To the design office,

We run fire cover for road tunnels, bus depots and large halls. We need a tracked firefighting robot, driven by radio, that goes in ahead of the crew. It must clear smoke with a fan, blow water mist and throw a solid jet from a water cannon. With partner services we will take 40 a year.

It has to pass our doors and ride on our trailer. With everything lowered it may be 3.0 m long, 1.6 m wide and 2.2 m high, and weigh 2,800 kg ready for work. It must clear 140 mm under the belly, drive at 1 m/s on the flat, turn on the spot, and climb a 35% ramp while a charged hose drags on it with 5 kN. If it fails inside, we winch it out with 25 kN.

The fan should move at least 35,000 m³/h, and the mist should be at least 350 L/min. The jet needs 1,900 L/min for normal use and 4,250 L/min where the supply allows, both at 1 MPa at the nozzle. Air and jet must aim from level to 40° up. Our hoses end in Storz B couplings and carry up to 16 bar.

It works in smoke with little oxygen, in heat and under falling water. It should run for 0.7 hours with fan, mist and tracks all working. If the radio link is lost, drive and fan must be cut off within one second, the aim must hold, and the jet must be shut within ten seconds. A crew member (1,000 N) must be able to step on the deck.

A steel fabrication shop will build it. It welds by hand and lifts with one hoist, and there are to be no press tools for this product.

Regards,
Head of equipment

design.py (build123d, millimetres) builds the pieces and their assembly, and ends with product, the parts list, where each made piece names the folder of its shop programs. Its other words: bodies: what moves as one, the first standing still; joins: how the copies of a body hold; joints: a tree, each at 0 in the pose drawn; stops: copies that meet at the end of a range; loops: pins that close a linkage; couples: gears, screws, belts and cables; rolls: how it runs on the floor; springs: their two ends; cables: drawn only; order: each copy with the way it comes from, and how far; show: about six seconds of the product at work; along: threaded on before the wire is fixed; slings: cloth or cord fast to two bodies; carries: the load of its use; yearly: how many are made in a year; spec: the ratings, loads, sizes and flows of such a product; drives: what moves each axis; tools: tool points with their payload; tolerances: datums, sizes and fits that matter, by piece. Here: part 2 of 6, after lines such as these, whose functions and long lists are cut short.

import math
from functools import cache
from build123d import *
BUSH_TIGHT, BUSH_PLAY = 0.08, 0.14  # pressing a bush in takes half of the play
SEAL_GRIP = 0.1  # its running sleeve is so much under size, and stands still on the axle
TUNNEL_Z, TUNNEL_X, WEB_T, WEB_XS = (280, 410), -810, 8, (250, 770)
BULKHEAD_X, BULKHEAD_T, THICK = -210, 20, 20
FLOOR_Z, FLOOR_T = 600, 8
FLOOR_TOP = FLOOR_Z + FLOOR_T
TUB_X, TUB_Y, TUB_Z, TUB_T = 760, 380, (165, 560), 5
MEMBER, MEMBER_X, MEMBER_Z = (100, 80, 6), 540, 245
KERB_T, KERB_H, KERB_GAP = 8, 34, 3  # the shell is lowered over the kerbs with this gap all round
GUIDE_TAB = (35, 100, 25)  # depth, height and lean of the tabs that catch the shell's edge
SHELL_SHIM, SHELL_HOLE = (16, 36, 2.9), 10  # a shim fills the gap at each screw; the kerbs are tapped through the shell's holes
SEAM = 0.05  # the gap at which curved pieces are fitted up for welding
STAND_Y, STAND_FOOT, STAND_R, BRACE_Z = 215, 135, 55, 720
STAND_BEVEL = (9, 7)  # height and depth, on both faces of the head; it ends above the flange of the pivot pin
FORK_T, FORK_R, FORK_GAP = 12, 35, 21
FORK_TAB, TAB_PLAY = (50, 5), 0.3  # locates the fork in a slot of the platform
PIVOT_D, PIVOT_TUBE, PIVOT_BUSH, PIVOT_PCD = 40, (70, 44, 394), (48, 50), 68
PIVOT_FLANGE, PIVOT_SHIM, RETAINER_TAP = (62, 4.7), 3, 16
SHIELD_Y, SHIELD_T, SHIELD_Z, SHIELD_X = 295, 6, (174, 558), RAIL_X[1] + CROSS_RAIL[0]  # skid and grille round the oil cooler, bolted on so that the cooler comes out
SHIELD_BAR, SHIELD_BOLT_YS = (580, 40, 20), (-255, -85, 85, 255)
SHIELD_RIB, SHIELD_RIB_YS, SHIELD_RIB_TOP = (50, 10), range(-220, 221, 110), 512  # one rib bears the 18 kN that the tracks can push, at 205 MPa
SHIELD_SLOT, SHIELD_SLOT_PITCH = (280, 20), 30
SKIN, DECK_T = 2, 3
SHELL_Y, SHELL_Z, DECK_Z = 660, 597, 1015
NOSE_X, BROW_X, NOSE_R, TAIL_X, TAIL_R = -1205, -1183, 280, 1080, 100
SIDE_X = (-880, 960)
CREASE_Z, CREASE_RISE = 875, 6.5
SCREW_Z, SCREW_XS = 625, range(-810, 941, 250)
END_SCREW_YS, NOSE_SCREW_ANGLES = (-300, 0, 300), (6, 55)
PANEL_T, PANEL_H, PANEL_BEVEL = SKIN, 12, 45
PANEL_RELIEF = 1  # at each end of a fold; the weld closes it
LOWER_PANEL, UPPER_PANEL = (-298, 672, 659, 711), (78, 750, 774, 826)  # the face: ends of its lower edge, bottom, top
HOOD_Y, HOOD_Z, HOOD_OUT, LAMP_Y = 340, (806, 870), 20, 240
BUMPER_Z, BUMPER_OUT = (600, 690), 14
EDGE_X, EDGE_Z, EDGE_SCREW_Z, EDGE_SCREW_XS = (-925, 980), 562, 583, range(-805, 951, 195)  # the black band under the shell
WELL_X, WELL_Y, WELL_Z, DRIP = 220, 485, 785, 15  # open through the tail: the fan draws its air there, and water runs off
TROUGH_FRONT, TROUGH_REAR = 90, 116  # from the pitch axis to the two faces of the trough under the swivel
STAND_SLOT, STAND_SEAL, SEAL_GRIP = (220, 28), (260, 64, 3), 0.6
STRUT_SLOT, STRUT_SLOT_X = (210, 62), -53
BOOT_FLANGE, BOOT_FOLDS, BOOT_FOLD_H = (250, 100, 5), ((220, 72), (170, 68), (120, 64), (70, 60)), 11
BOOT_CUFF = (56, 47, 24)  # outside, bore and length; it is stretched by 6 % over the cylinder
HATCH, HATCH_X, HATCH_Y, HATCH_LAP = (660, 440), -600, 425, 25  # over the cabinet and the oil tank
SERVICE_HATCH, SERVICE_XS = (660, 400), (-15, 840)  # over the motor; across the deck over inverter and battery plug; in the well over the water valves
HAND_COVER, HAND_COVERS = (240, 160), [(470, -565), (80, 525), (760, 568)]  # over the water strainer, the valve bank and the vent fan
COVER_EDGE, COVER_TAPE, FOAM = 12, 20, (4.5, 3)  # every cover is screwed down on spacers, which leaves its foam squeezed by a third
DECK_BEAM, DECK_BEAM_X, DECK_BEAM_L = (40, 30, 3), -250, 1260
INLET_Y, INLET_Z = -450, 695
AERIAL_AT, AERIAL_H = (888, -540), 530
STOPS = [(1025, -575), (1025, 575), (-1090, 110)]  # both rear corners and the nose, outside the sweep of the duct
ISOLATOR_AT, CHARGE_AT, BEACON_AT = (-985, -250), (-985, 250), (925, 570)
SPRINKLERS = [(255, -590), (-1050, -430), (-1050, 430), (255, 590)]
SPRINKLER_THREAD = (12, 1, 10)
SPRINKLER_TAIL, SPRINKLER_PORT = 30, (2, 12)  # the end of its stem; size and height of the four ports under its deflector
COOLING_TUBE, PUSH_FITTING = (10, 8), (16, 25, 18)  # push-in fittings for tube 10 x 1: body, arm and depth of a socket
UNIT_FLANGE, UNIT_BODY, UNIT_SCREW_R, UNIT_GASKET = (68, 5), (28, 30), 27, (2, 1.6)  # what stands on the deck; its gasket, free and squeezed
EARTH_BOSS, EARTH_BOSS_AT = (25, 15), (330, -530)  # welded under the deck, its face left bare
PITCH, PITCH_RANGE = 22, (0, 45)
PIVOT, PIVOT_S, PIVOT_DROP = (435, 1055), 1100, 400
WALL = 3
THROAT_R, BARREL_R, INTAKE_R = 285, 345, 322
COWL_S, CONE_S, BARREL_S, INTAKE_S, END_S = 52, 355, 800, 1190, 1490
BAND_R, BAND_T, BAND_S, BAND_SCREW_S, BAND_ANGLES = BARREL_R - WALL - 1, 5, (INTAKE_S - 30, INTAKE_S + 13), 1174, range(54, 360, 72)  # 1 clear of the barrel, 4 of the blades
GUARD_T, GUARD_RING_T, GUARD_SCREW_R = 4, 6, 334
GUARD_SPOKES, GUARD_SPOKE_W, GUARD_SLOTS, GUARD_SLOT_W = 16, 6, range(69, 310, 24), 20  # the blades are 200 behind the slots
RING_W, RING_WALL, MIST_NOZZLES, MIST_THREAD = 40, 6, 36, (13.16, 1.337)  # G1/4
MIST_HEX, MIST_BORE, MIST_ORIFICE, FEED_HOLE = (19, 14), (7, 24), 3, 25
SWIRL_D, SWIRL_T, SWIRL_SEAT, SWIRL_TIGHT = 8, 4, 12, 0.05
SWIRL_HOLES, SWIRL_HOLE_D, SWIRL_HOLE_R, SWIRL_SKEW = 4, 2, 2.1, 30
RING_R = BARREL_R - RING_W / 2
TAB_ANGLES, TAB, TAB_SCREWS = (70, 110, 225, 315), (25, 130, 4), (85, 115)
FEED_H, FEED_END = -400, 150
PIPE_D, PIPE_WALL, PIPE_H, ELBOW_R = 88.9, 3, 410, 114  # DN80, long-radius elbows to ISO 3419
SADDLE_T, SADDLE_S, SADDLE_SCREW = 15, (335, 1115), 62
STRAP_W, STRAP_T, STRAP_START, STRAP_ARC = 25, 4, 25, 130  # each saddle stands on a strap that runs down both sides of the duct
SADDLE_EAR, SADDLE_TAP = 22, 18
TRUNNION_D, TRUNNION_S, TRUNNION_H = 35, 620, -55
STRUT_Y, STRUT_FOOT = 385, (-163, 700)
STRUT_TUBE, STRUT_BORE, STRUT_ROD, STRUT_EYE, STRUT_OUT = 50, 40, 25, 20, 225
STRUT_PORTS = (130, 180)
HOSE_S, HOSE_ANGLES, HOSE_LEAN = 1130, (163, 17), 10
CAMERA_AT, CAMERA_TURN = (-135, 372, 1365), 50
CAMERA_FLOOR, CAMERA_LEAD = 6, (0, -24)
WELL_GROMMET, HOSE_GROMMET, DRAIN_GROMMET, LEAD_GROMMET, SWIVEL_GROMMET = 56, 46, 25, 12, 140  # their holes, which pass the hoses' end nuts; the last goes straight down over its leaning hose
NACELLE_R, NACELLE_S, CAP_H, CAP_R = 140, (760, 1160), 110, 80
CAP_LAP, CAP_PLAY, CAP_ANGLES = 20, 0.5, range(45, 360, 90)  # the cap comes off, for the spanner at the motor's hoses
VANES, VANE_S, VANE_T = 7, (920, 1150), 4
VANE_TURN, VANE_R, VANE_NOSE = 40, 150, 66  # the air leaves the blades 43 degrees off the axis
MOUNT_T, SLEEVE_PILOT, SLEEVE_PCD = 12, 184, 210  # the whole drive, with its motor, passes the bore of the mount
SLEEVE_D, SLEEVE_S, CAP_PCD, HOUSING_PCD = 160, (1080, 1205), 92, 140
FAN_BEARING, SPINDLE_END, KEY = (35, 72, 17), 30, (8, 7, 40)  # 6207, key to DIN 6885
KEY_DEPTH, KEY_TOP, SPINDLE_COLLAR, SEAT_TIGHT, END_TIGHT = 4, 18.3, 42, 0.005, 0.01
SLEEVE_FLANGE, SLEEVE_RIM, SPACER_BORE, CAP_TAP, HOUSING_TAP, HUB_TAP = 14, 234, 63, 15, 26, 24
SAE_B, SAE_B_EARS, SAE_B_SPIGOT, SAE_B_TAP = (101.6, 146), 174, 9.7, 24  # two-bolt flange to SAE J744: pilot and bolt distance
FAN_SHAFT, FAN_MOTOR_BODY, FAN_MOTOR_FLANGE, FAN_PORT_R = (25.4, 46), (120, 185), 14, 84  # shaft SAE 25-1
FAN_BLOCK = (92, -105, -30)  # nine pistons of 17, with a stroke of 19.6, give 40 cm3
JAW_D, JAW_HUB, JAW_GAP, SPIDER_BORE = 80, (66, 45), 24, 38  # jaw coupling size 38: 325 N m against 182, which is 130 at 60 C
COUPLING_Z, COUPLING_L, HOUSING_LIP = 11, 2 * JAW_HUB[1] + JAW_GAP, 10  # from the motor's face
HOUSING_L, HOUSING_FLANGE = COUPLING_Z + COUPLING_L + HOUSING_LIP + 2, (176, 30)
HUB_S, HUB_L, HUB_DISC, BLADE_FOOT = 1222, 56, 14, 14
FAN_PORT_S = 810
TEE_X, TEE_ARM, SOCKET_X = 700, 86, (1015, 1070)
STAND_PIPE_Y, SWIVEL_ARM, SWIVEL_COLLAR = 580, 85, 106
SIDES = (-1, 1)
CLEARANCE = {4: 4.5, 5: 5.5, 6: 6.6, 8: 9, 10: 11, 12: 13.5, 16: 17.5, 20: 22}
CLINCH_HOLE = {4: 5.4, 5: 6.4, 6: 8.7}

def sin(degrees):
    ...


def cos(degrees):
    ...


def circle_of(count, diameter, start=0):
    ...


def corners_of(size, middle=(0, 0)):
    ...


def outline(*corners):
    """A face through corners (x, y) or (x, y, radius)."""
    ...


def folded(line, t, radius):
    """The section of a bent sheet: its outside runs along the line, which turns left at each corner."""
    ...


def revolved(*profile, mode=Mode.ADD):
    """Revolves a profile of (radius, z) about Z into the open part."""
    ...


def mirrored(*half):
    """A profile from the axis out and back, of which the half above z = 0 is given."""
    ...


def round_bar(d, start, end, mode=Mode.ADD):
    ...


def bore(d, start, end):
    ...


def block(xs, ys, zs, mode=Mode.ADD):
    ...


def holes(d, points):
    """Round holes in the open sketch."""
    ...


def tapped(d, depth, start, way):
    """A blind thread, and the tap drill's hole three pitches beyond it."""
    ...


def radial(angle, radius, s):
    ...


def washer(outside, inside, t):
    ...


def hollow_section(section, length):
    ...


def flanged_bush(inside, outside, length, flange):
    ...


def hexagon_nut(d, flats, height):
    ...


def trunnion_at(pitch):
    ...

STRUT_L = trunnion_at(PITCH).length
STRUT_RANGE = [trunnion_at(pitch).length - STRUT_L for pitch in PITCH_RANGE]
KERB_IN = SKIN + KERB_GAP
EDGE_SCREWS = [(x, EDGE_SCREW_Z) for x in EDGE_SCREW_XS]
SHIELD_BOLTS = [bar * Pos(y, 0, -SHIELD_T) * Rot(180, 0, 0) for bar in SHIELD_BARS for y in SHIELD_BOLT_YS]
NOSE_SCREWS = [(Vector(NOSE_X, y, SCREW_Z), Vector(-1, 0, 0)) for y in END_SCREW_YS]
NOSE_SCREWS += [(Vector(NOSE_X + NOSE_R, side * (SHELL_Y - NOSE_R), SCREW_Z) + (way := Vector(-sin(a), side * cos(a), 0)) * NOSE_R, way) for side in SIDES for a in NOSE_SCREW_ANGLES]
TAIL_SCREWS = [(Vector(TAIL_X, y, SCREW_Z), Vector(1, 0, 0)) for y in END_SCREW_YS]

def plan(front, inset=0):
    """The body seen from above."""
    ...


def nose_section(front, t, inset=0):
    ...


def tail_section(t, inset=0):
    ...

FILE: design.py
def make_cooler_shield():
    """The skid runs on from the floor of the tub; the cooler blows through the slots of the back."""
    with BuildPart() as part:
        (low, high), back = SHIELD_Z, SHIELD_X + SHIELD_T
        extrude(Plane.XZ * folded([(TUB_X + TUB_T + 2, low), (back, low), (back, high)], SHIELD_T, 2 * SHIELD_T), SHIELD_Y, both=True)
        with BuildSketch(Plane.YZ.offset(SHIELD_X)):
            bays = [(a + b) / 2 for a, b in zip(SHIELD_RIB_YS, SHIELD_RIB_YS[1:])]
            with Locations(*[(y + k * SHIELD_SLOT_PITCH, (low + high) / 2) for y in bays for k in (-1, 0, 1)]):
                SlotOverall(*SHIELD_SLOT, rotation=90)
        extrude(amount=SHIELD_T, mode=Mode.SUBTRACT)
        for place in SHIELD_BOLTS:
            bore(CLEARANCE[12], place.position, (place * Pos(0, 0, -SHIELD_T)).position)
    return part.part


def make_shield_rib():
    with BuildPart() as part:
        floor, front, corner = SHIELD_Z[0] + SHIELD_T, SHIELD_X - SHIELD_RIB[0], 2 * SHIELD_T + 2
        extrude(outline((front, floor), (SHIELD_X - corner, floor), (SHIELD_X, floor + corner), (SHIELD_X, SHIELD_RIB_TOP), (front, SHIELD_RIB_TOP, 15)), SHIELD_RIB[1])
    return part.part


def make_shield_bar():
    """One is welded to the back of the tub, and one under the rear cross rail."""
    with BuildPart() as part:
        with BuildSketch():
            Rectangle(*SHIELD_BAR[:2])
            holes(12, [(y, 0) for y in SHIELD_BOLT_YS])
        extrude(amount=SHIELD_BAR[2])
    return part.part


def edge_band(top, hole, t):
    with BuildPart() as part:
        with BuildSketch():
            with Locations((sum(EDGE_X) / 2, (EDGE_Z + top) / 2)):
                Rectangle(EDGE_X[1] - EDGE_X[0], top - EDGE_Z)
            holes(hole, EDGE_SCREWS)
        extrude(amount=t)
    return part.part


def make_edge_rail():
    return edge_band(FLOOR_Z, 6, KERB_T)


def make_edge_strip():
    return edge_band(SHELL_Z, CLEARANCE[6], SKIN)


def make_nose_kerb():
    with BuildPart() as part:
        extrude(Pos(0, 0, FLOOR_TOP) * nose_section(NOSE_X, KERB_T, KERB_IN), KERB_H)
        for point, way in NOSE_SCREWS:
            bore(8, point, point - way * (KERB_IN + KERB_T + 1))
    return part.part


def make_tail_kerb():
    with BuildPart() as part:
        extrude(Pos(0, 0, FLOOR_TOP) * tail_section(KERB_T, KERB_IN), KERB_H)
        for point, way in TAIL_SCREWS:
            bore(8, point, point - way * (KERB_IN + KERB_T + 1))
    return part.part


def make_side_kerb():
    with BuildPart() as part:
        with BuildSketch():
            with Locations((sum(SIDE_X) / 2, FLOOR_TOP + KERB_H / 2)):
                Rectangle(SIDE_X[1] - SIDE_X[0], KERB_H)
            holes(8, [(x, SCREW_Z) for x in SCREW_XS])
        extrude(amount=KERB_T)
    return part.part


def make_guide_tab():
    """It stands inside the kerb, reaches 1 over its outside, and leans in from there."""
    with BuildPart() as part:
        depth, height, lean = GUIDE_TAB
        inside = -KERB_T - 0.5
        extrude(outline((-depth, 0), (inside, 0), (inside, KERB_H), (1, KERB_H), (1, KERB_H + 6), (-lean, height), (-depth, height)), KERB_T / 2, both=True)
    return part.part


def make_shell_shim():
    """Pushed up between shell and kerb, until its slot straddles the screw."""
    with BuildPart() as part:
        width, length, t = SHELL_SHIM
        with BuildSketch():
            with Locations((0, 10 - length / 2)):
                Rectangle(width, length)
            with Locations((0, 10)):
                SlotCenterToCenter(20, CLEARANCE[8], rotation=90, mode=Mode.SUBTRACT)
        extrude(amount=t)
    return part.part


def lug_slope(radius, foot, height):
    return math.degrees(math.atan2(foot, height) - math.asin(radius / math.hypot(foot, height)))


def lug(radius, foot, height):
    """An upright lug, round about the origin, on a foot that lies so far below."""
    slope = lug_slope(radius, foot, height)
    with BuildSketch() as face:
        with BuildLine():
            left, right = (-radius * cos(slope), radius * sin(slope)), (radius * cos(slope), radius * sin(slope))
            ThreePointArc(left, (0, radius), right)
            Polyline(right, (foot, -height), (-foot, -height), left)
        make_face()
    return face.sketch


def make_pivot_stand():
    with BuildPart() as part:
        with BuildSketch():
            add(lug(STAND_R, STAND_FOOT, PIVOT[1] - FLOOR_TOP))
            Circle(PIVOT_D / 2, mode=Mode.SUBTRACT)
            holes(8, circle_of(4, PIVOT_PCD, 45))
        extrude(amount=THICK)
        high, deep = STAND_BEVEL
        for face, inward in ((0, 1), (THICK, -1)):  # the lead-in for the slots of the well
            extrude(Plane.YZ * outline((STAND_R - high, face), (STAND_R + high, face), (STAND_R + high, face + inward * 2 * deep)), STAND_R, both=True, mode=Mode.SUBTRACT)
    return part.part


def make_stand_brace():
    return hollow_section(MEMBER, 2 * STAND_Y - THICK)


def make_strut_fork():
    with BuildPart() as part:
        with BuildSketch():
            add(lug(FORK_R, 65, STRUT_FOOT[1] - FLOOR_TOP))
            with Locations((0, FLOOR_TOP - STRUT_FOOT[1])):
                Rectangle(FORK_TAB[0], 2 * FORK_TAB[1])
            Circle(STRUT_EYE / 2, mode=Mode.SUBTRACT)
        extrude(amount=FORK_T)
    return part.part


def make_pivot_pin():
    with BuildPart() as part:
        r, length = (PIVOT_D - BUSH_PLAY) / 2, THICK + PIVOT_BUSH[1] + 4
        revolved((0, 10), (44, 10), (45, 9), (45, 0), (r, 0), (r, 3 - length), (r - 1.5, -length), (0, -length))
        for x, y in circle_of(4, PIVOT_PCD, 45):
            bore(CLEARANCE[8], (x, y, 0), (x, y, 10))
    return part.part


def make_strut_pin():
    with BuildPart() as part:
        r, length = STRUT_EYE / 2 - 0.1, 2 * FORK_T + FORK_GAP + 0.3
        revolved((0, 5), (13, 5), (14, 4), (14, 0), (r, 0), (r, 1 - length), (r - 1, -length), (0, -length))
        tapped(8, RETAINER_TAP, (0, 0, -length), (0, 0, 1))
    return part.part


def make_retainer():
    return washer(30, CLEARANCE[8], 4)


def make_strut_barrel():
    """Along Z from the pin at its foot; the block holds the load-holding valves and both ports."""
    with BuildPart() as part:
        top = STRUT_L - STRUT_OUT
        r, seam = STRUT_TUBE / 2, top - 24  # where the gland is screwed on; the wiper stands on top of it
        revolved((0, 40), (r, 40), (r, seam - 1), (r - 1, seam), (r, seam + 1), (r, top - 8), (r - 3, top - 5), (r - 7, top - 5), (r - 9, top), (0, top))
        round_bar(46, (-10, 0, 0), (10, 0, 0))
        block((-10, 10), (-18, 18), (0, 40))
        block((-22, 22), (-60, -15), (110, 200))
        for z in STRUT_PORTS:
            round_bar(16, (0, -60, z), (0, -72, z))
        bore(STRUT_EYE, (-10, 0, 0), (10, 0, 0))
        bore(STRUT_BORE, (0, 0, top - 80 - STRUT_RANGE[1] + STRUT_RANGE[0]), (0, 0, top - 50))
        bore(STRUT_ROD + 0.1, (0, 0, top - 50), (0, 0, top))
    return part.part


def make_strut_rod():
    with BuildPart() as part:
        piston = STRUT_L - STRUT_OUT - 50 - STRUT_RANGE[1]
        round_bar(STRUT_BORE - 0.1, (0, 0, piston - 30), (0, 0, piston))
        round_bar(STRUT_ROD, (0, 0, piston), (0, 0, STRUT_L - 24))
        block((-10, 10), (-10, 10), (STRUT_L - 26, STRUT_L))
        round_bar(38, (-10, 0, STRUT_L), (10, 0, STRUT_L))
        bore(STRUT_EYE, (-10, 0, STRUT_L), (10, 0, STRUT_L))
    return part.part


# ======== Shell

WALL_TOP = DECK_Z - DECK_T
CREASE = Plane((NOSE_X, 0, CREASE_Z), x_dir=(cos(CREASE_RISE), 0, sin(CREASE_RISE)), z_dir=(-sin(CREASE_RISE), 0, cos(CREASE_RISE)))
LAMP_Z, LAMP_YS, LAMP_SCREW = sum(HOOD_Z) / 2, (-LAMP_Y, 0, LAMP_Y), 56
STAND_PIPE = (Vector(TEE_X, STAND_PIPE_Y, INLET_Z), Vector(PIVOT[0], STAND_PIPE_Y, PIVOT[1]))
STAND_WAY = (STAND_PIPE[1] - STAND_PIPE[0]).normalized()
WELL_TOP = WELL_Z + DECK_T
OPENINGS = [  # the cover, its size, and where it lies; the last is in the floor of the well
    *[("Hatch", HATCH, Pos(HATCH_X, side * HATCH_Y, DECK_Z)) for side in SIDES],
    *[("Hand cover", HAND_COVER, Pos(x, y, DECK_Z)) for x, y in HAND_COVERS],
    ("Service hatch", SERVICE_HATCH, Pos(HATCH_X, 0, DECK_Z)),
    *[("Service hatch", SERVICE_HATCH, Pos(x, 0, z) * Rot(0, 0, 90)) for x, z in zip(SERVICE_XS, (DECK_Z, WELL_TOP))],
]
BOOT_SCREWS = corners_of((BOOT_FLANGE[0] - 60, BOOT_FLANGE[1] - 14))
DECK_UNITS = (AERIAL_AT, *STOPS, ISOLATOR_AT, CHARGE_AT, BEACON_AT)
UNIT_HOLES = [(x + side * UNIT_SCREW_R, y) for x, y in DECK_UNITS for side in SIDES]
BOOT_HOLES = [(STRUT_SLOT_X + x, side * STRUT_Y + y) for side in SIDES for x, y in BOOT_SCREWS]
DECK_M4 = UNIT_HOLES + BOOT_HOLES
MIST_HOLE, LOOM_HOLE, FAN_HOLES = (330, 0), (330, 145), ((320, -300), (320, 300))  # in line with pitch axis and hose fittings at half pitch


def make_nose():
    with BuildPart() as part:
        extrude(Pos(0, 0, SHELL_Z) * nose_section(NOSE_X, SKIN), WALL_TOP - SHELL_Z)
        split(bisect_by=CREASE, keep=Keep.BOTTOM)
        for point, way in NOSE_SCREWS:
            bore(SHELL_HOLE, point + way, point - way * 5)
        for y in LAMP_YS:
            bore(34, (NOSE_X, y, LAMP_Z), (NOSE_X + SKIN, y, LAMP_Z))
    return part.part


def make_ledge():
    """Closes the step between nose and brow."""
    with BuildPart() as part:
        end = (SIDE_X[0] - NOSE_X) / cos(CREASE_RISE) - 0.5
        extrude(folded([(end, SHELL_Y), (0, SHELL_Y), (0, -SHELL_Y), (end, -SHELL_Y)], 45, NOSE_R - 45), SKIN)
    return part.part


def make_brow():
    with BuildPart() as part:
        extrude(Pos(0, 0, SHELL_Z) * nose_section(BROW_X, SKIN), WALL_TOP - SHELL_Z)
        split(bisect_by=CREASE.offset(SKIN), keep=Keep.TOP)
    return part.part


def make_side_wall():
    with BuildPart() as part:
        with BuildSketch():
            with Locations((sum(SIDE_X) / 2, (SHELL_Z + WALL_TOP) / 2)):
                Rectangle(SIDE_X[1] - SIDE_X[0], WALL_TOP - SHELL_Z)
            holes(SHELL_HOLE, [(x, SCREW_Z) for x in SCREW_XS])
        extrude(amount=SKIN)
    return part.part


def make_tail():
    with BuildPart() as part:
        extrude(Pos(0, 0, SHELL_Z) * tail_section(SKIN), WALL_TOP - SHELL_Z)
        with BuildSketch(Plane.YZ.offset(TAIL_X)):
            with Locations((0, WELL_Z)):
                Rectangle(2 * (WELL_Y - SKIN), DECK_Z - WELL_Z, align=(Align.CENTER, Align.MIN))
            with Locations((INLET_Y, INLET_Z)):
                Circle(48)
            with Locations(*[(y, SCREW_Z) for y in END_SCREW_YS]):
                Circle(SHELL_HOLE / 2)
        extrude(amount=-SKIN, mode=Mode.SUBTRACT)
    return part.part


def cover_screws(size):
    """Round the edge of a cover, 220 apart at most."""
    lines = [[span * (k / count - 0.5) for k in range(count + 1)] for span in (s - 2 * COVER_EDGE for s in size) for count in [math.ceil(span / 220)]]
    return [(x, y) for x in lines[0] for y in lines[1] if x in (lines[0][0], lines[0][-1]) or y in (lines[1][0], lines[1][-1])]


def openings(some):
    """Cuts the openings of covers, and the holes for their nuts, in the open sketch."""
    for _, size, place in some:
        with Locations(Pos(0, 0, -place.position.Z) * place):
            RectangleRounded(size[0] - 2 * HATCH_LAP, size[1] - 2 * HATCH_LAP, 20, mode=Mode.SUBTRACT)
            holes(CLINCH_HOLE[6], cover_screws(size))


def trough_line(depth=0):
    """The V under the swivel, so far below its wet face: front edge, bottom, rear edge. Its rear face is square to the swivel hose."""
    up = Vector(STAND_WAY.X, STAND_WAY.Z)
    back = Vector(up.Y, -up.X)
    bottom = Vector(PIVOT) - up * TROUGH_REAR - back * TROUGH_FRONT
    front, rear = [bottom + way * ((WALL_TOP - bottom.Y) / way.Y) for way in (up, back)]
    return [(p.X, p.Y) for p in (front - back * depth, bottom - (up + back) * depth, rear - up * depth)]


def make_deck():
    with BuildPart() as part:
        with BuildSketch():
            add(plan(BROW_X))
            (x0, _), _, (x1, _) = trough_line()
            front, y, out = WELL_X + DECK_T, WELL_Y - SKIN, SHELL_Y - 18
            add(outline((front, -y), (TAIL_X, -y), (TAIL_X, y), (x1, y), (x1, out, 20), (x0, out, 20), (x0, y), (front, y)), mode=Mode.SUBTRACT)
            openings(OPENINGS[:-1])
            with Locations(*[(STRUT_SLOT_X, side * STRUT_Y) for side in SIDES]):
                SlotOverall(*STRUT_SLOT, mode=Mode.SUBTRACT)
            holes(30, DECK_UNITS)
            holes(12.5, SPRINKLERS)
            holes(CLINCH_HOLE[4], DECK_M4)
        extrude(amount=DECK_T)
    return part.part


def make_deck_beam():
    return hollow_section(DECK_BEAM, DECK_BEAM_L)


def make_deck_stringer():
    return hollow_section(DECK_BEAM, DECK_BEAM_X - DECK_BEAM[0] / 2 - BROW_X - SKIN)


def deck_cover(size):
    with BuildPart() as part:
        with BuildSketch():
            RectangleRounded(*size, 12)
            holes(CLEARANCE[6], cover_screws(size))
        extrude(amount=DECK_T)
    return part.part


def foam_frame(size, screws):
    with BuildPart() as part:
        with BuildSketch():
            RectangleRounded(size[0] - 4, size[1] - 4, 10)
            RectangleRounded(size[0] - 4 - 2 * COVER_TAPE, size[1] - 4 - 2 * COVER_TAPE, 20, mode=Mode.SUBTRACT)
            holes(9.5, screws)
        extrude(amount=FOAM[0])
    return part.part


def make_hatch():
    return deck_cover(HATCH)


def make_service_hatch():
    return deck_cover(SERVICE_HATCH)


def make_hand_cover():
    return deck_cover(HAND_COVER)


def make_hatch_gasket():
    return foam_frame(HATCH, cover_screws(HATCH))


def make_service_gasket():
    return foam_frame(SERVICE_HATCH, cover_screws(SERVICE_HATCH))


def make_cover_gasket():
    return foam_frame(HAND_COVER, cover_screws(HAND_COVER))


def make_hatch_nut():
    return washer(CLINCH_HOLE[6], 6, DECK_T + FOAM[1])


def make_strut_boot():
    """A gaiter of coated cloth on a flange with a steel core. Its rubber cuff grips the cylinder, and its folds follow the swing."""
    with BuildPart() as part:
        length, width, t = BOOT_FLANGE
        way = trunnion_at(PITCH).normalized()
        start = Vector(STRUT_FOOT[0] - STRUT_SLOT_X, 0, STRUT_FOOT[1] - DECK_Z)
        with BuildSketch():
            RectangleRounded(length, width, 20)
            holes(CLEARANCE[4], BOOT_SCREWS)
        extrude(amount=t)
        for wall, mode in ((0, Mode.ADD), (2, Mode.SUBTRACT)):
            for k, fold in enumerate(BOOT_FOLDS):
                top = t + (k + 1) * BOOT_FOLD_H
                middle = (start + way * ((top - BOOT_FOLD_H / 2 - start.Z) / way.Z)).X
                with BuildSketch():
                    with Locations((middle * k / (len(BOOT_FOLDS) - 1), 0)):
                        SlotOverall(fold[0] - 2 * wall, fold[1] - 2 * wall)
                extrude(amount=top - wall, mode=mode)
        outside, inside, cuff = BOOT_CUFF
        neck = start + way * ((top - BOOT_FOLD_H - start.Z) / way.Z)
        round_bar(outside, neck, neck + way * cuff)
        bore(inside, start, start + way * STRUT_L)
    return part.part


def make_well():
    """The recess in the deck into which the rear of the duct swings. Its floor ends outside the tail, as a drip edge."""
    with BuildPart() as part:
        extrude(Plane.XZ * folded([(WELL_X, WALL_TOP), (WELL_X, WELL_Z), (TAIL_X + DRIP, WELL_Z)], DECK_T, 3), WELL_Y - SKIN, both=True)
        with BuildSketch(mode=Mode.PRIVATE) as floor:
            Rectangle(2 * TAIL_X, 2 * WELL_Y)
            with Locations((PIVOT[0], -STAND_Y), (PIVOT[0], STAND_Y)):
                RectangleRounded(*STAND_SLOT, 4, mode=Mode.SUBTRACT)
            holes(WELL_GROMMET, [MIST_HOLE, LOOM_HOLE])
            holes(HOSE_GROMMET, FAN_HOLES)
            openings(OPENINGS[-1:])
        extrude([Pos(0, 0, WELL_Z) * Face(wire) for wire in floor.face().inner_wires()], DECK_T, dir=(0, 0, 1), mode=Mode.SUBTRACT)
    return part.part


def make_stand_seal():
    """Stretched over the stand, and glued to the floor of the well."""
    with BuildPart() as part:
        slope = lug_slope(STAND_R, STAND_FOOT, PIVOT[1] - FLOOR_TOP)
        half_width = STAND_FOOT - (WELL_TOP + STAND_SEAL[2] - FLOOR_TOP) * sin(slope) / cos(slope)
        with BuildSketch():
            RectangleRounded(*STAND_SEAL[:2], 10)
            Rectangle(2 * half_width, THICK - 2 * SEAL_GRIP, mode=Mode.SUBTRACT)
        extrude(amount=STAND_SEAL[2])
    return part.part


def well_side():
    return outline((WELL_X, WALL_TOP), (WELL_X, WELL_Z, 6), (TAIL_X - SKIN, WELL_Z), (TAIL_X - SKIN, WALL_TOP))


def make_left_well_side():
    with BuildPart() as part:
        extrude(well_side(), SKIN)
    return part.part


def make_right_well_side():
    with BuildPart() as part:
        with BuildSketch():
            add(well_side())
            front, bottom, rear = trough_line()
            add(outline(front, (*bottom, 3), rear), mode=Mode.SUBTRACT)
        extrude(amount=SKIN)
    return part.part


def make_swivel_trough():
    """Closes the deck under the swivel, and drains into the well."""
    with BuildPart() as part:
        extrude(Plane.XZ.offset(-WELL_Y) * folded(trough_line(SKIN), SKIN, 3), SHELL_Y - SKIN - WELL_Y, dir=(0, 1, 0))
        middle = STAND_PIPE[1] - STAND_WAY * TROUGH_REAR
        bore(SWIVEL_GROMMET, middle + STAND_WAY, middle - STAND_WAY * (SKIN + 1))
    return part.part


def raised_panel(size, hand):
    """A parallelogram whose four edges are folded down to the wall. It is drawn as seen from outside; hand mirrors it."""
    x0, x1, z0, z1 = size
    points = [Vector(hand * x, z) for x, z in ((x0, z0), (x1, z0), (x1 + z1 - z0, z1), (x0 + z1 - z0, z1))][::hand]
    ways = [(b - a).normalized() for a, b in zip(points, points[1:] + points[:1])]
    under, r = PANEL_H - PANEL_T, 2 * PANEL_T
    reach = (under - r * (1 - cos(PANEL_BEVEL))) / sin(PANEL_BEVEL)
    with BuildPart() as part:
        extrude(Pos(0, 0, under) * outline(*[(p.X, p.Y) for p in points]), PANEL_T)
        for k, (start, way) in enumerate(zip(points, ways)):
            start, length, out = start + way * PANEL_RELIEF, (points[(k + 1) % 4] - start).length - 2 * PANEL_RELIEF, Vector(way.Y, -way.X)
            hinge = Axis(start + Vector(0, 0, under - r), way)
            edge = Plane(start + Vector(0, 0, under), x_dir=way, z_dir=out) * outline((0, 0), (length, 0), (length, PANEL_T), (0, PANEL_T))
            revolve(edge, hinge, PANEL_BEVEL)
            mitres = [reach * cos(PANEL_BEVEL) * math.tan(math.radians(way.get_angle(other)) / 2) for other in (ways[k - 1], ways[(k + 1) % 4])]
            flange = Plane(start + Vector(0, 0, under), x_dir=way, z_dir=(0, 0, 1)) * outline((0, 0), (-mitres[0], -reach), (length + mitres[1], -reach), (length, 0))
            extrude(flange.rotate(hinge, PANEL_BEVEL), PANEL_T)
    return part.part


def make_left_lower_panel():
    return raised_panel(LOWER_PANEL, 1)


def make_left_upper_panel():
    return raised_panel(UPPER_PANEL, 1)


def make_right_lower_panel():
    return raised_panel(LOWER_PANEL, -1)


def make_right_upper_panel():
    return raised_panel(UPPER_PANEL, -1)


def make_lamp_hood():
    with BuildPart() as part:
        (low, high), face = HOOD_Z, NOSE_X - HOOD_OUT
        extrude(Plane.XZ * folded([(NOSE_X, high), (face, high), (face, low), (NOSE_X, low)], SKIN, 2), HOOD_Y, both=True)
        for y in LAMP_YS:
            bore(32, (face, y, LAMP_Z), (face + SKIN, y, LAMP_Z))
            for side in SIDES:
                bore(CLINCH_HOLE[4], (face, y + side * LAMP_SCREW, LAMP_Z), (face + SKIN, y + side * LAMP_SCREW, LAMP_Z))
    return part.part


def hood_end(heights, out):
    with BuildPart() as part:
        (low, high), face = heights, NOSE_X - out
        extrude(outline((NOSE_X, high), (face, high, 4), (face, low, 4), (NOSE_X, low)), SKIN)
    return part.part


def make_hood_end():
    return hood_end(HOOD_Z, HOOD_OUT)


def make_bumper():
    with BuildPart() as part:
        (low, high), face = BUMPER_Z, NOSE_X - BUMPER_OUT
        extrude(Plane.XZ * folded([(NOSE_X, high), (face, high), (face, low), (NOSE_X, low)], SKIN, 2), HOOD_Y, both=True)
        for y in END_SCREW_YS:
            bore(18, (face, y, SCREW_Z), (face + SKIN, y, SCREW_Z))  # for the shell's screws
    return part.part


def make_bumper_end():
    return hood_end(BUMPER_Z, BUMPER_OUT)


def nose_unit(lenses, d):
    with BuildPart() as part:
        with BuildSketch():
            RectangleRounded(2 * LAMP_SCREW + 16, 48, 10)
            holes(CLEARANCE[4], [(-LAMP_SCREW, 0), (LAMP_SCREW, 0)])
        extrude(amount=4)
        round_bar(30, (0, 0, 0), (0, 0, -70))
        for x in lenses:
            round_bar(d, (x, 0, 4), (x, 0, 7))
            bore(d - 5, (x, 0, 5), (x, 0, 7))
    return part.part


def make_headlamp():
    return nose_unit((-32, 0, 32), 29)


def make_front_camera():
    return nose_unit((-22, 22), 38)


def deck_unit(*profile):
    """A round unit on a flange with two screws; its lead is potted into the body, which hangs under the deck."""
    with BuildPart() as part:
        (flange, t), (body, length) = UNIT_FLANGE, UNIT_BODY
        revolved((0, -length), (body / 2, -length), (body / 2, 0), (flange / 2, 0), (flange / 2, t), *profile, (0, profile[-1][1]))
        for side in SIDES:
            bore(CLEARANCE[4], (side * UNIT_SCREW_R, 0, 0), (side * UNIT_SCREW_R, 0, t))
    return part.part


def make_unit_gasket():
    """It closes round both screws too."""
    with BuildPart() as part:
        with BuildSketch():
            Circle(UNIT_FLANGE[0] / 2)
            Circle(UNIT_BODY[0] / 2 + 1, mode=Mode.SUBTRACT)
            holes(4, [(side * UNIT_SCREW_R, 0) for side in SIDES])
        extrude(amount=UNIT_GASKET[0])
    return part.part


def make_earth_boss():
    return washer(EARTH_BOSS[0], 6, EARTH_BOSS[1])


def make_aerial():
    return deck_unit((16, 5), (16, 40), (11, 50), (10, AERIAL_H - 60), (6, AERIAL_H))


def make_stop_button():
    return deck_unit((14, 5), (14, 22), (20, 22), (20, 34, 7))


def make_isolator():
    with BuildPart() as part:
        add(deck_unit((20, 5), (20, 18)))
        block((-6, 6), (-24, 24), (18, 34))
    return part.part


def make_charge_socket():
    return deck_unit((21, 5), (21, 30, 4))


def make_beacon():
    return deck_unit((21, 5), (21, 85, 15))


def make_sprinkler():
    with BuildPart() as part:
        r, length, stem, (port, z) = SPRINKLER_THREAD[0] / 2, SPRINKLER_THREAD[2], COOLING_TUBE[0] / 2, SPRINKLER_PORT
        revolved((2, -SPRINKLER_TAIL), (stem, -SPRINKLER_TAIL), (stem, -length), (r, -length), (r, 0), (10, 0), (10, 8), (5, 10), (5, 14), (9, 16), (9, 18), (0, 18), (0, 14), (2, 14))
        for x, y in circle_of(4, 2 * r):
            bore(port, (0, 0, z), (x, y, z))
    return part.part


def make_sprinkler_nut():
    return hexagon_nut(SPRINKLER_THREAD[0], 18, 6)


def push_fitting(*sides):
    """Its upper socket takes the stem of a sprinkler, those along X the tubes. Collets and O-rings lie inside"""
    with BuildPart() as part:
        (body, arm, socket), (tube, passage) = PUSH_FITTING, COOLING_TUBE
        ways = [Vector(0, 0, 1), *[Vector(side, 0, 0) for side in sides]]
        Box(body + 1, body + 1, body + 1)
        for way in ways:
            round_bar(body, (0, 0, 0), way * arm)
        for way in ways:
            bore(passage, way * -passage / 2, way * arm)
            bore(tube, way * (arm - socket), way * arm)
    return part.part


def make_sprinkler_tee():
    return push_fitting(*SIDES)

def make_sprinkler_elbow():
    return push_fitting(-1)


# ======== Duct

TAB_HOLES = [(angle, s) for angle in TAB_ANGLES for s in TAB_SCREWS]
NOZZLE_POINTS = circle_of(MIST_NOZZLES, 2 * RING_R, 180 / MIST_NOZZLES)
GUARD_SCREWS = circle_of(GUARD_SPOKES // 2, 2 * GUARD_SCREW_R)
LOOM_S = 880
CONE, INTAKE = ((THROAT_R, CONE_S), (BARREL_R, BARREL_S - 0.5)), ((INTAKE_R, END_S), (BARREL_R, INTAKE_S + 0.5))
CONE_SLOPE = (BARREL_R - THROAT_R) / (CONE[1][1] - CONE_S)
TRUNNION_R = THROAT_R + CONE_SLOPE * (TRUNNION_S - CONE_S) - WALL / 2 * math.hypot(1, CONE_SLOPE)
CONE_HOLES = [(TRUNNION_D + 2, 270 + side * math.degrees(math.acos(-TRUNNION_H / TRUNNION_R)), TRUNNION_R) for side in SIDES]
BARREL_HOLES = [*[(CLEARANCE[6], angle, BAND_SCREW_S) for angle in BAND_ANGLES], *[(25, angle, HOSE_S) for angle in HOSE_ANGLES], (HOSE_GROMMET, 270, LOOM_S)]
CAP_SCREW_S, CAP_OUT = NACELLE_S[0] + CAP_LAP / 2, NACELLE_R + CAP_PLAY + SKIN
HOSE_HOLES = [*[(HOSE_GROMMET, angle, FAN_PORT_S) for angle in HOSE_ANGLES], (HOSE_GROMMET, 270, LOOM_S)]
NACELLE_HOLES = [*HOSE_HOLES, *[(CLINCH_HOLE[6], angle, CAP_SCREW_S) for angle in CAP_ANGLES]]
CAMERA = Pos(*CAMERA_AT) * Rot(0, -CAMERA_TURN, 0)
TILT_SCREWS = [(-25, -405), (25, -405)]
SWIRL_WAYS = [(radial(a, SWIRL_HOLE_R, SWIRL_T / 2), radial(a + 90, sin(SWIRL_SKEW), cos(SWIRL_SKEW))) for a in range(0, 360, 360 // SWIRL_HOLES)]


def rolled_shell(radius, start, end, t=WALL):
    revolved((radius - t, start), (radius, start), (radius, end), (radius - t, end))


def rolled_cone(small, large):
    """Between two (radius, z) of its outside, with edges square to the sheet."""
    slant = (Vector(large) - Vector(small)).normalized()
    inward = Vector(-abs(slant.Y), math.copysign(slant.X, slant.Y)) * WALL
    revolved(small, large, *[(r + inward.X, z + inward.Y) for r, z in (large, small)])


def radial_hole(d, angle, radius, s):
    bore(d, radial(angle, radius - 10, s), radial(angle, radius + 2, s))


def make_cowl():
    with BuildPart() as part:
        rolled_shell(BARREL_R, COWL_S, CONE_S)
        for angle, s in TAB_HOLES:
            radial_hole(CLINCH_HOLE[6], angle, BARREL_R, s)
    return part.part


def make_throat():
    with BuildPart() as part:
        rolled_shell(THROAT_R, COWL_S, CONE_S)
    return part.part


def make_cowl_ring():
    with BuildPart() as part:
        with BuildSketch():
            Circle(BARREL_R - WALL - SEAM)
            Circle(THROAT_R + SEAM, mode=Mode.SUBTRACT)
            holes(8, [(0, 14 - BARREL_R)])  # vent and drain
        extrude(amount=WALL)
    return part.part


def make_cone():
    with BuildPart() as part:
        rolled_cone(*CONE)
        for d, angle, radius in CONE_HOLES:
            point, normal = radial(angle, radius, TRUNNION_S), radial(angle, 1, -CONE_SLOPE).normalized()
            bore(d, point - normal * 6, point + normal * 6)
    return part.part


def make_barrel():
    with BuildPart() as part:
        rolled_shell(BARREL_R, BARREL_S, INTAKE_S)
        for d, angle, s in BARREL_HOLES:
            radial_hole(d, angle, BARREL_R, s)
    return part.part


def make_intake():
    with BuildPart() as part:
        rolled_cone(*INTAKE)
    return part.part


def make_intake_band():
    """The spigot by which the intake sits in the barrel."""
    with BuildPart() as part:
        rolled_shell(BAND_R, *BAND_S, BAND_T)
        for angle in BAND_ANGLES:
            radial_hole(6, angle, BAND_R, BAND_SCREW_S)
    return part.part


def make_guard_ring():
    with BuildPart() as part:
        with BuildSketch():
            Circle(BARREL_R)
            Circle(INTAKE_R - WALL, mode=Mode.SUBTRACT)
            holes(6, GUARD_SCREWS)
        extrude(amount=GUARD_RING_T)
    return part.part


def make_guard():
    with BuildPart() as part:
        with BuildSketch(mode=Mode.PRIVATE) as slots:
            for radius in reversed(GUARD_SLOTS):
                Circle(radius + GUARD_SLOT_W / 2)
                Circle(radius - GUARD_SLOT_W / 2, mode=Mode.SUBTRACT)
            with PolarLocations(0, GUARD_SPOKES // 2, angular_range=180):
                Rectangle(2 * BARREL_R, GUARD_SPOKE_W, mode=Mode.SUBTRACT)
        with BuildSketch():
            Circle(BARREL_R)
            add(slots.sketch, mode=Mode.SUBTRACT)
            holes(CLEARANCE[6], GUARD_SCREWS)
        extrude(amount=GUARD_T)
    return part.part


def make_trunnion_bar():
    with BuildPart() as part:
        r, shoulder = STRUT_EYE / 2 - 0.03, STRUT_Y - FORK_GAP / 2
        revolved(*mirrored((r - 1, shoulder + FORK_GAP), (r, shoulder + FORK_GAP - 1), (r, shoulder), (TRUNNION_D / 2, shoulder)))
        for side in SIDES:
            tapped(8, RETAINER_TAP, (0, 0, side * (shoulder + FORK_GAP)), (0, 0, -side))
    return part.part


def make_cradle_rib():
    with BuildPart() as part:
        with BuildSketch():
            half, low = PIVOT_TUBE[2] / 2 - 8, -PIVOT_DROP - PIVOT_TUBE[0] / 2
            add(outline((-half, low, 15), (half, low, 15), (half, -335, 30), (235, -285), (210, -262), (-210, -262), (-235, -285), (-half, -335, 30)))
            Circle(BARREL_R + SEAM, mode=Mode.SUBTRACT)
            holes(5, TILT_SCREWS)
        extrude(amount=WEB_T)
    return part.part


def make_pivot_tube():
    with BuildPart() as part:
        outside, inside, length = PIVOT_TUBE
        seat, deep = PIVOT_BUSH[0] / 2, length / 2 - PIVOT_BUSH[1] - 5
        end = [(inside / 2, deep), (seat, deep), (seat, length / 2 - 1), (seat + 1, length / 2), (outside / 2, length / 2)]
        revolved(*end, *[(r, -z) for r, z in reversed(end)])
    return part.part


def make_pivot_bush():
    return flanged_bush(PIVOT_D, *PIVOT_BUSH, PIVOT_FLANGE)


def make_pivot_shim():
    return washer(PIVOT_FLANGE[0], PIVOT_D + 0.2, PIVOT_SHIM)


def make_inclinometer():
    with BuildPart() as part:
        with BuildSketch():
            RectangleRounded(64, 36, 6)
            holes(CLEARANCE[5], [(x, 0) for x, _ in TILT_SCREWS])
        extrude(amount=5)
        block((-18, 18), (-18, 18), (5, 24))
    return part.part


def make_saddle_strap():
    """It spreads the saddle's load over the duct's thin wall."""
    with BuildPart() as part:
        with BuildSketch(Plane.XZ.rotated((0, 0, STRAP_START))):
            with Locations((BARREL_R + STRAP_T / 2, 0)):
                Rectangle(STRAP_T, STRAP_W)
        revolve(axis=Axis.Z, revolution_arc=STRAP_ARC)
    return part.part


def make_saddle():
    with BuildPart() as part:
        with BuildSketch():
            seat = BARREL_R + STRAP_T
            side = [*[(radius * cos(58), radius * sin(58)) for radius in (seat - 5, seat + 10)], (SADDLE_SCREW + 14, BARREL_R + 16, 30), (SADDLE_SCREW + 14, PIPE_H - 1)]
            add(outline(*side, *[(-x, *rest) for x, *rest in reversed(side)]))
            Circle(seat + SEAM, mode=Mode.SUBTRACT)
            holes(PIPE_D, [(0, PIPE_H)])
        extrude(amount=SADDLE_T)
        for side in SIDES:
            tapped(8, SADDLE_TAP, (side * SADDLE_SCREW, PIPE_H - 1, SADDLE_T / 2), (0, -1, 0))
    return part.part


def make_saddle_cap():
    """It stands 2 clear of the saddle, so that its screws squeeze the pipe."""
    with BuildPart() as part:
        with BuildSketch():
            Circle(PIPE_D / 2 + 8)
            Rectangle(2 * SADDLE_SCREW + 28, 2 * SADDLE_EAR)
            Circle(PIPE_D / 2, mode=Mode.SUBTRACT)
            split(bisect_by=Plane.XZ.offset(-1), keep=Keep.BOTTOM)
        extrude(amount=SADDLE_T)
        for side in SIDES:
            bore(CLEARANCE[8], (side * SADDLE_SCREW, 0, SADDLE_T / 2), (side * SADDLE_SCREW, SADDLE_EAR, SADDLE_T / 2))
    return part.part


def make_spine():
    """The web under the top pipe, drawn in distance along the axis and height above it."""
    with BuildPart() as part:
        top, end = PIPE_H - PIPE_D / 2 - 1, SADDLE_S[1]
        over_strap = [(end - 12, BARREL_R + SEAM), (end - 6, BARREL_R + STRAP_T + 2), (end, BARREL_R + STRAP_T + 2)]
        extrude(outline((CONE_S + 0.3, THROAT_R + 2 * SEAM), (BARREL_S - 0.5, BARREL_R + SEAM), *over_strap, (end, top), (CONE_S + 0.3, top)), VANE_T)
    return part.part


def make_mist_ring():
    with BuildPart() as part:
        with BuildSketch(Plane.XZ):
            with Locations((RING_R, RING_W / 2)):
                RectangleRounded(RING_W, RING_W, RING_WALL + 2)
                RectangleRounded(RING_W - 2 * RING_WALL, RING_W - 2 * RING_WALL, 2, mode=Mode.SUBTRACT)
        revolve(axis=Axis.Z)
        with BuildSketch():
            with Locations(*NOZZLE_POINTS):
                Circle(MIST_THREAD[0] / 2)
        extrude(amount=RING_WALL, mode=Mode.SUBTRACT)
        radial_hole(FEED_HOLE, 270, BARREL_R, RING_W / 2)
    return part.part


def make_ring_tab():
    with BuildPart() as part:
        with BuildSketch():
            with Locations((0, TAB[1] / 2)):
                RectangleRounded(TAB[0], TAB[1], 6)
            holes(CLEARANCE[6], [(0, s) for s in TAB_SCREWS])
        extrude(amount=TAB[2])
    return part.part


def make_mist_nozzle():
    """With its swirl disc it sprays a cone of 11 L/min at 1 MPa. Pipe sealant closes its thread."""
    with BuildPart() as part:
        with BuildSketch():
            RegularPolygon(MIST_HEX[0] / 2, 6, major_radius=False)
        extrude(amount=MIST_HEX[1])
        r = MIST_THREAD[0] / 2
        revolved((0, -10), (r - 1, -10), (r, -9), (r, -2), (r - 1, -2), (r - 1, 0), (0, 0))
        revolved((0, MIST_HEX[1]), (8, MIST_HEX[1]), (8, 26), (4, 32), (0, 32))
        bore(MIST_BORE[0], (0, 0, -10), (0, 0, MIST_BORE[1]))
        bore(SWIRL_D, (0, 0, -10), (0, 0, SWIRL_SEAT))
        bore(MIST_ORIFICE, (0, 0, 0), (0, 0, 32))
    return part.part


def make_swirl_disc():
    """Its skew holes spin the water, whose pressure holds it on its shoulder."""
    with BuildPart() as part:
        r = (SWIRL_D + SWIRL_TIGHT) / 2
        revolved((0, 0), (r, 0), (r, SWIRL_T - 0.3), (r - 0.1, SWIRL_T), (0, SWIRL_T))
        for middle, way in SWIRL_WAYS:
            bore(SWIRL_HOLE_D, middle - way * SWIRL_T, middle + way * SWIRL_T)
    return part.part


def make_feed_elbow():
    with BuildPart() as part:
        start = (0, -BARREL_R, RING_W / 2)
        with BuildLine() as path:
            FilletPolyline(start, (0, FEED_H, RING_W / 2), (0, FEED_H, FEED_END), radius=38)
        with BuildSketch(Plane(start, z_dir=(0, -1, 0))):
            Circle(16.85)
            Circle(13.5, mode=Mode.SUBTRACT)
        sweep(path=path.line)
        with BuildSketch(Plane((0, FEED_H, FEED_END - 70))):
            RegularPolygon(20.5, 6, major_radius=False)
            Circle(15, mode=Mode.SUBTRACT)
        extrude(amount=24)
    return part.part


def make_hose_fitting():
    """A bulkhead elbow for a hose of the fan motor: Z out of the barrel, the outer port toward X."""
    with BuildPart() as part:
        round_bar(24.5, (0, 0, -25), (0, 0, 30))
        round_bar(34, (0, 0, 0), (0, 0, 8))
        with Locations((0, 0, 32)):
            Sphere(16)
        round_bar(26, (0, 0, 32), (24, 0, 32))
        bore(16, (0, 0, -25), (0, 0, 32))
        bore(15, (0, 0, 32), (24, 0, 32))
    return part.part


def make_camera_bracket():
    """Its foot is cut to the slope of the intake."""
    with BuildPart() as part:
        with BuildSketch():
            feet = [(CAMERA * Pos(x, 0, -VANE_T)).position for x in (-22, 22)]
            radii = [BARREL_R + 0.4 - (BARREL_R - INTAKE_R) * (p.Z - INTAKE_S) / (END_S - INTAKE_S) for p in feet]
            low, high = [math.sqrt(r**2 - p.X**2) - p.Y for r, p in zip(radii, feet)]
            add(outline((-22, 22, 10), (22, 22, 10), (22, high), (-22, low)))
            Circle(CLEARANCE[8] / 2, mode=Mode.SUBTRACT)
            holes(LEAD_GROMMET, [CAMERA_LEAD])
        extrude(amount=VANE_T)
    return part.part


def make_camera_housing():
    with BuildPart() as part:
        revolved((4.5, 0), (44, 0), (60, 16), (60, 48), (55, 48), (55, 20), (40, CAMERA_FLOOR), (4.5, CAMERA_FLOOR))
        bore(LEAD_GROMMET + 4, (*CAMERA_LEAD, 0), (*CAMERA_LEAD, CAMERA_FLOOR))
    return part.part


def make_rear_camera():
    with BuildPart() as part:
        revolved((0, CAMERA_FLOOR), (38, CAMERA_FLOOR), (54, 22), (54, 56, 5), (22, 56), (20, 52), (0, 52))
        bore(8, (0, 0, CAMERA_FLOOR), (0, 0, 22))
    return part.part


# ======== Fan


def make_nacelle():
    with BuildPart() as part:
        rolled_shell(NACELLE_R, *NACELLE_S)
        for d, angle, s in NACELLE_HOLES:
            radial_hole(d, angle, NACELLE_R, s)
    return part.part


def make_nacelle_cap():
    with BuildPart() as part:
        revolve(Plane.XZ * folded([(0, 0), (CAP_OUT, 0), (CAP_OUT, CAP_H)], SKIN, CAP_R), Axis.Z)
        for angle in CAP_ANGLES:
            radial_hole(CLEARANCE[6], angle, CAP_OUT, CAP_H - CAP_LAP / 2)
    return part.part


def make_vane():
    """X is outward and Y rearward. Its rear end is rolled to meet the swirl, and is cut back to clear the barrel."""
    with BuildPart() as part:
        span, end = (BARREL_R - WALL - NACELLE_R) / 2 - SEAM, (VANE_S[1] - VANE_S[0]) / 2
        knee = end - VANE_NOSE * cos(VANE_TURN)
        extrude(Plane.YZ * folded([(-end, 0), (knee, 0), (end, VANE_NOSE * sin(VANE_TURN))], VANE_T, VANE_R), span, both=True)
        block((span - 3.5, span), (0, end), (0, VANE_NOSE), Mode.SUBTRACT)
    return part.part


def make_fan_mount():
    with BuildPart() as part:
        with BuildSketch():
            Circle(NACELLE_R)
            Circle(SLEEVE_PILOT / 2, mode=Mode.SUBTRACT)
            holes(10, circle_of(6, SLEEVE_PCD))
        extrude(amount=MOUNT_T)
    return part.part


def make_bearing_sleeve():
    with BuildPart() as part:
        (front, rear), seat, r, pilot, face = SLEEVE_S, FAN_BEARING[1] / 2, SLEEVE_D / 2, SLEEVE_PILOT / 2 - 0.05, NACELLE_S[1] + MOUNT_T
        revolved((seat + 1, front), (r, front), (r, face - MOUNT_T - 3), (pilot, face - MOUNT_T), (pilot, face), (SLEEVE_RIM / 2, face), (SLEEVE_RIM / 2, face + SLEEVE_FLANGE), (55, face + SLEEVE_FLANGE), (55, rear), (seat + 1, rear), (seat, rear - 1), (seat, front + 1))
        for x, y in circle_of(6, SLEEVE_PCD):
            bore(CLEARANCE[10], (x, y, face), (x, y, face + SLEEVE_FLANGE))
        for x, y in circle_of(4, CAP_PCD, 45):
            tapped(6, CAP_TAP, (x, y, rear), (0, 0, -1))
        for x, y in circle_of(4, HOUSING_PCD, 45):
            tapped(8, HOUSING_TAP, (x, y, front), (0, 0, 1))
    return part.part


def make_bearing_cap():
    with BuildPart() as part:
        spigot = FAN_BEARING[1] / 2 - 0.05
        revolved((18, 8), (55, 8), (55, 0), (spigot, 0), (spigot, -4.3), (spigot - 0.5, -4.8), (31, -4.8), (31, -2), (18, -2))
        for x, y in circle_of(4, CAP_PCD, 45):
            bore(CLEARANCE[6], (x, y, 0), (x, y, 8))
    return part.part


def make_coupling_housing():
    """Caps the front of the sleeve, and carries the motor on an SAE B face at z = 0."""
    with BuildPart() as part:
        spigot, pilot, end, (flange, t) = FAN_BEARING[1] / 2 - 0.05, SAE_B[0] / 2, HOUSING_L, HOUSING_FLANGE
        outside = [(flange / 2, 0), (flange / 2, t), (SLEEVE_D / 2, t), (SLEEVE_D / 2, end), (spigot, end), (spigot, end + 4.5), (spigot - 0.5, end + 5)]
        revolved((pilot + 1, 0), *outside, (31, end + 5), (31, end - HOUSING_LIP), (pilot, end - HOUSING_LIP), (pilot, 1))
        for x, y in circle_of(4, HOUSING_PCD, 45):
            bore(CLEARANCE[8], (x, y, 0), (x, y, end))
        for side in SIDES:
            tapped(12, SAE_B_TAP, (0, side * SAE_B[1] / 2, 0), (0, 0, 1))
    return part.part


BEARING_S = (SLEEVE_S[0] + 5, SLEEVE_S[1] - 5 - FAN_BEARING[2])
FAN_FACE_S = SLEEVE_S[0] - HOUSING_L
COUPLING_S = FAN_FACE_S + COUPLING_Z + COUPLING_L  # the shoulder on which the coupling seats; the spindle ends flush with its hub
SPINDLE_S = (COUPLING_S - JAW_HUB[1], HUB_S + HUB_L - 1)
KEY_S = (COUPLING_S - JAW_HUB[1] / 2, HUB_S + HUB_L / 2)


def make_spindle():
    with BuildPart() as part:
        end, seat, (front, rear) = SPINDLE_END / 2 + END_TIGHT, FAN_BEARING[0] / 2 + SEAT_TIGHT, SPINDLE_S
        inner = (BEARING_S[0] + FAN_BEARING[2], BEARING_S[1])
        revolved((0, front), (end - 1, front), (end, front + 1), (end, COUPLING_S), (seat - 0.5, COUPLING_S), (seat, COUPLING_S + 1), (seat, inner[0]), (SPINDLE_COLLAR / 2, inner[0]), (SPINDLE_COLLAR / 2, inner[1]), (seat, inner[1]), (seat, HUB_S - 1), (seat - 0.5, HUB_S), (end, HUB_S), (end, rear - 1), (end - 1, rear), (0, rear))
        with BuildSketch(Plane.YZ.offset(SPINDLE_END / 2 - KEY_DEPTH)):
            with Locations(*[(0, s) for s in KEY_S]):
                SlotOverall(KEY[2], KEY[0], rotation=90)
        extrude(amount=5, mode=Mode.SUBTRACT)
        tapped(10, HUB_TAP, (0, 0, rear), (0, 0, -1))
    return part.part


def make_key():
    with BuildPart() as part:
        with BuildSketch():
            SlotOverall(KEY[2], KEY[0])
        extrude(amount=KEY[1])
    return part.part


def make_bearing_inner_ring():
    return washer(47, FAN_BEARING[0], FAN_BEARING[2])


def make_bearing_outer_ring():
    return washer(FAN_BEARING[1], 47.2, FAN_BEARING[2])


def make_bearing_spacer():
    return washer(FAN_BEARING[1] - 0.3, SPACER_BORE, BEARING_S[1] - BEARING_S[0] - FAN_BEARING[2])


def make_fan_coupling():
    """Two keyed hubs and the spider between them, drawn as one"""
    with BuildPart() as part:
        (hub, length), far, shaft = JAW_HUB, COUPLING_L - JAW_HUB[1], FAN_SHAFT[0] / 2
        outside = [(hub / 2, 0), (hub / 2, length - 8), (JAW_D / 2, length - 8), (JAW_D / 2, far + 8), (hub / 2, far + 8), (hub / 2, COUPLING_L)]
        revolved((shaft, 0), *outside, (SPINDLE_END / 2, COUPLING_L), (SPINDLE_END / 2, far), (SPIDER_BORE / 2, far), (SPIDER_BORE / 2, length), (shaft, length))
        block((0, KEY_TOP), (-KEY[0] / 2, KEY[0] / 2), (far, COUPLING_L), Mode.SUBTRACT)
        block((0, shaft + 3), (-3.2, 3.2), (0, length), Mode.SUBTRACT)
    return part.part


def make_fan_motor():
    """From its SAE B face at z = 0 forward. Both ports lie in the end block, the case drain and the pickup underneath."""
    with BuildPart() as part:
        (body, length), pilot, (barrel, low, high) = FAN_MOTOR_BODY, SAE_B[0] / 2 - 0.03, FAN_BLOCK
        revolved((0, -length), (body / 2 - 10, -length), (body / 2, 10 - length), (body / 2, 0), (pilot, 0), (pilot, SAE_B_SPIGOT - 1), (pilot - 1, SAE_B_SPIGOT), (0, SAE_B_SPIGOT))
        with BuildSketch():
            SlotOverall(SAE_B_EARS, 56, rotation=90)
            holes(CLEARANCE[12], [(0, side * SAE_B[1] / 2) for side in SIDES])
        extrude(amount=-FAN_MOTOR_FLANGE)
        s = FAN_PORT_S - FAN_FACE_S
        with BuildSketch(Plane.XY.offset(s)):
            RectangleRounded(body + 20, body - 20, 20)
        extrude(amount=25, both=True)
        for angle in HOSE_ANGLES:
            round_bar(36, radial(angle, 40, s), radial(angle, FAN_PORT_R, s))
        bore(FAN_SHAFT[0] + 0.1, (0, 0, SAE_B_SPIGOT), (0, 0, low - 30))
        bore(barrel + 1, (0, 0, high + 0.1), (0, 0, low - 0.1))
    return part.part


def make_fan_motor_shaft():
    with BuildPart() as part:
        (d, length), (barrel, low, high) = FAN_SHAFT, FAN_BLOCK
        round_bar(d - 0.02, (0, 0, low - 29), (0, 0, length))
        round_bar(barrel, (0, 0, low), (0, 0, high))  # the cylinder block
        block((9, d / 2 + 2.7), (-3.175, 3.175), (COUPLING_Z + 1, length - 2))
    return part.part
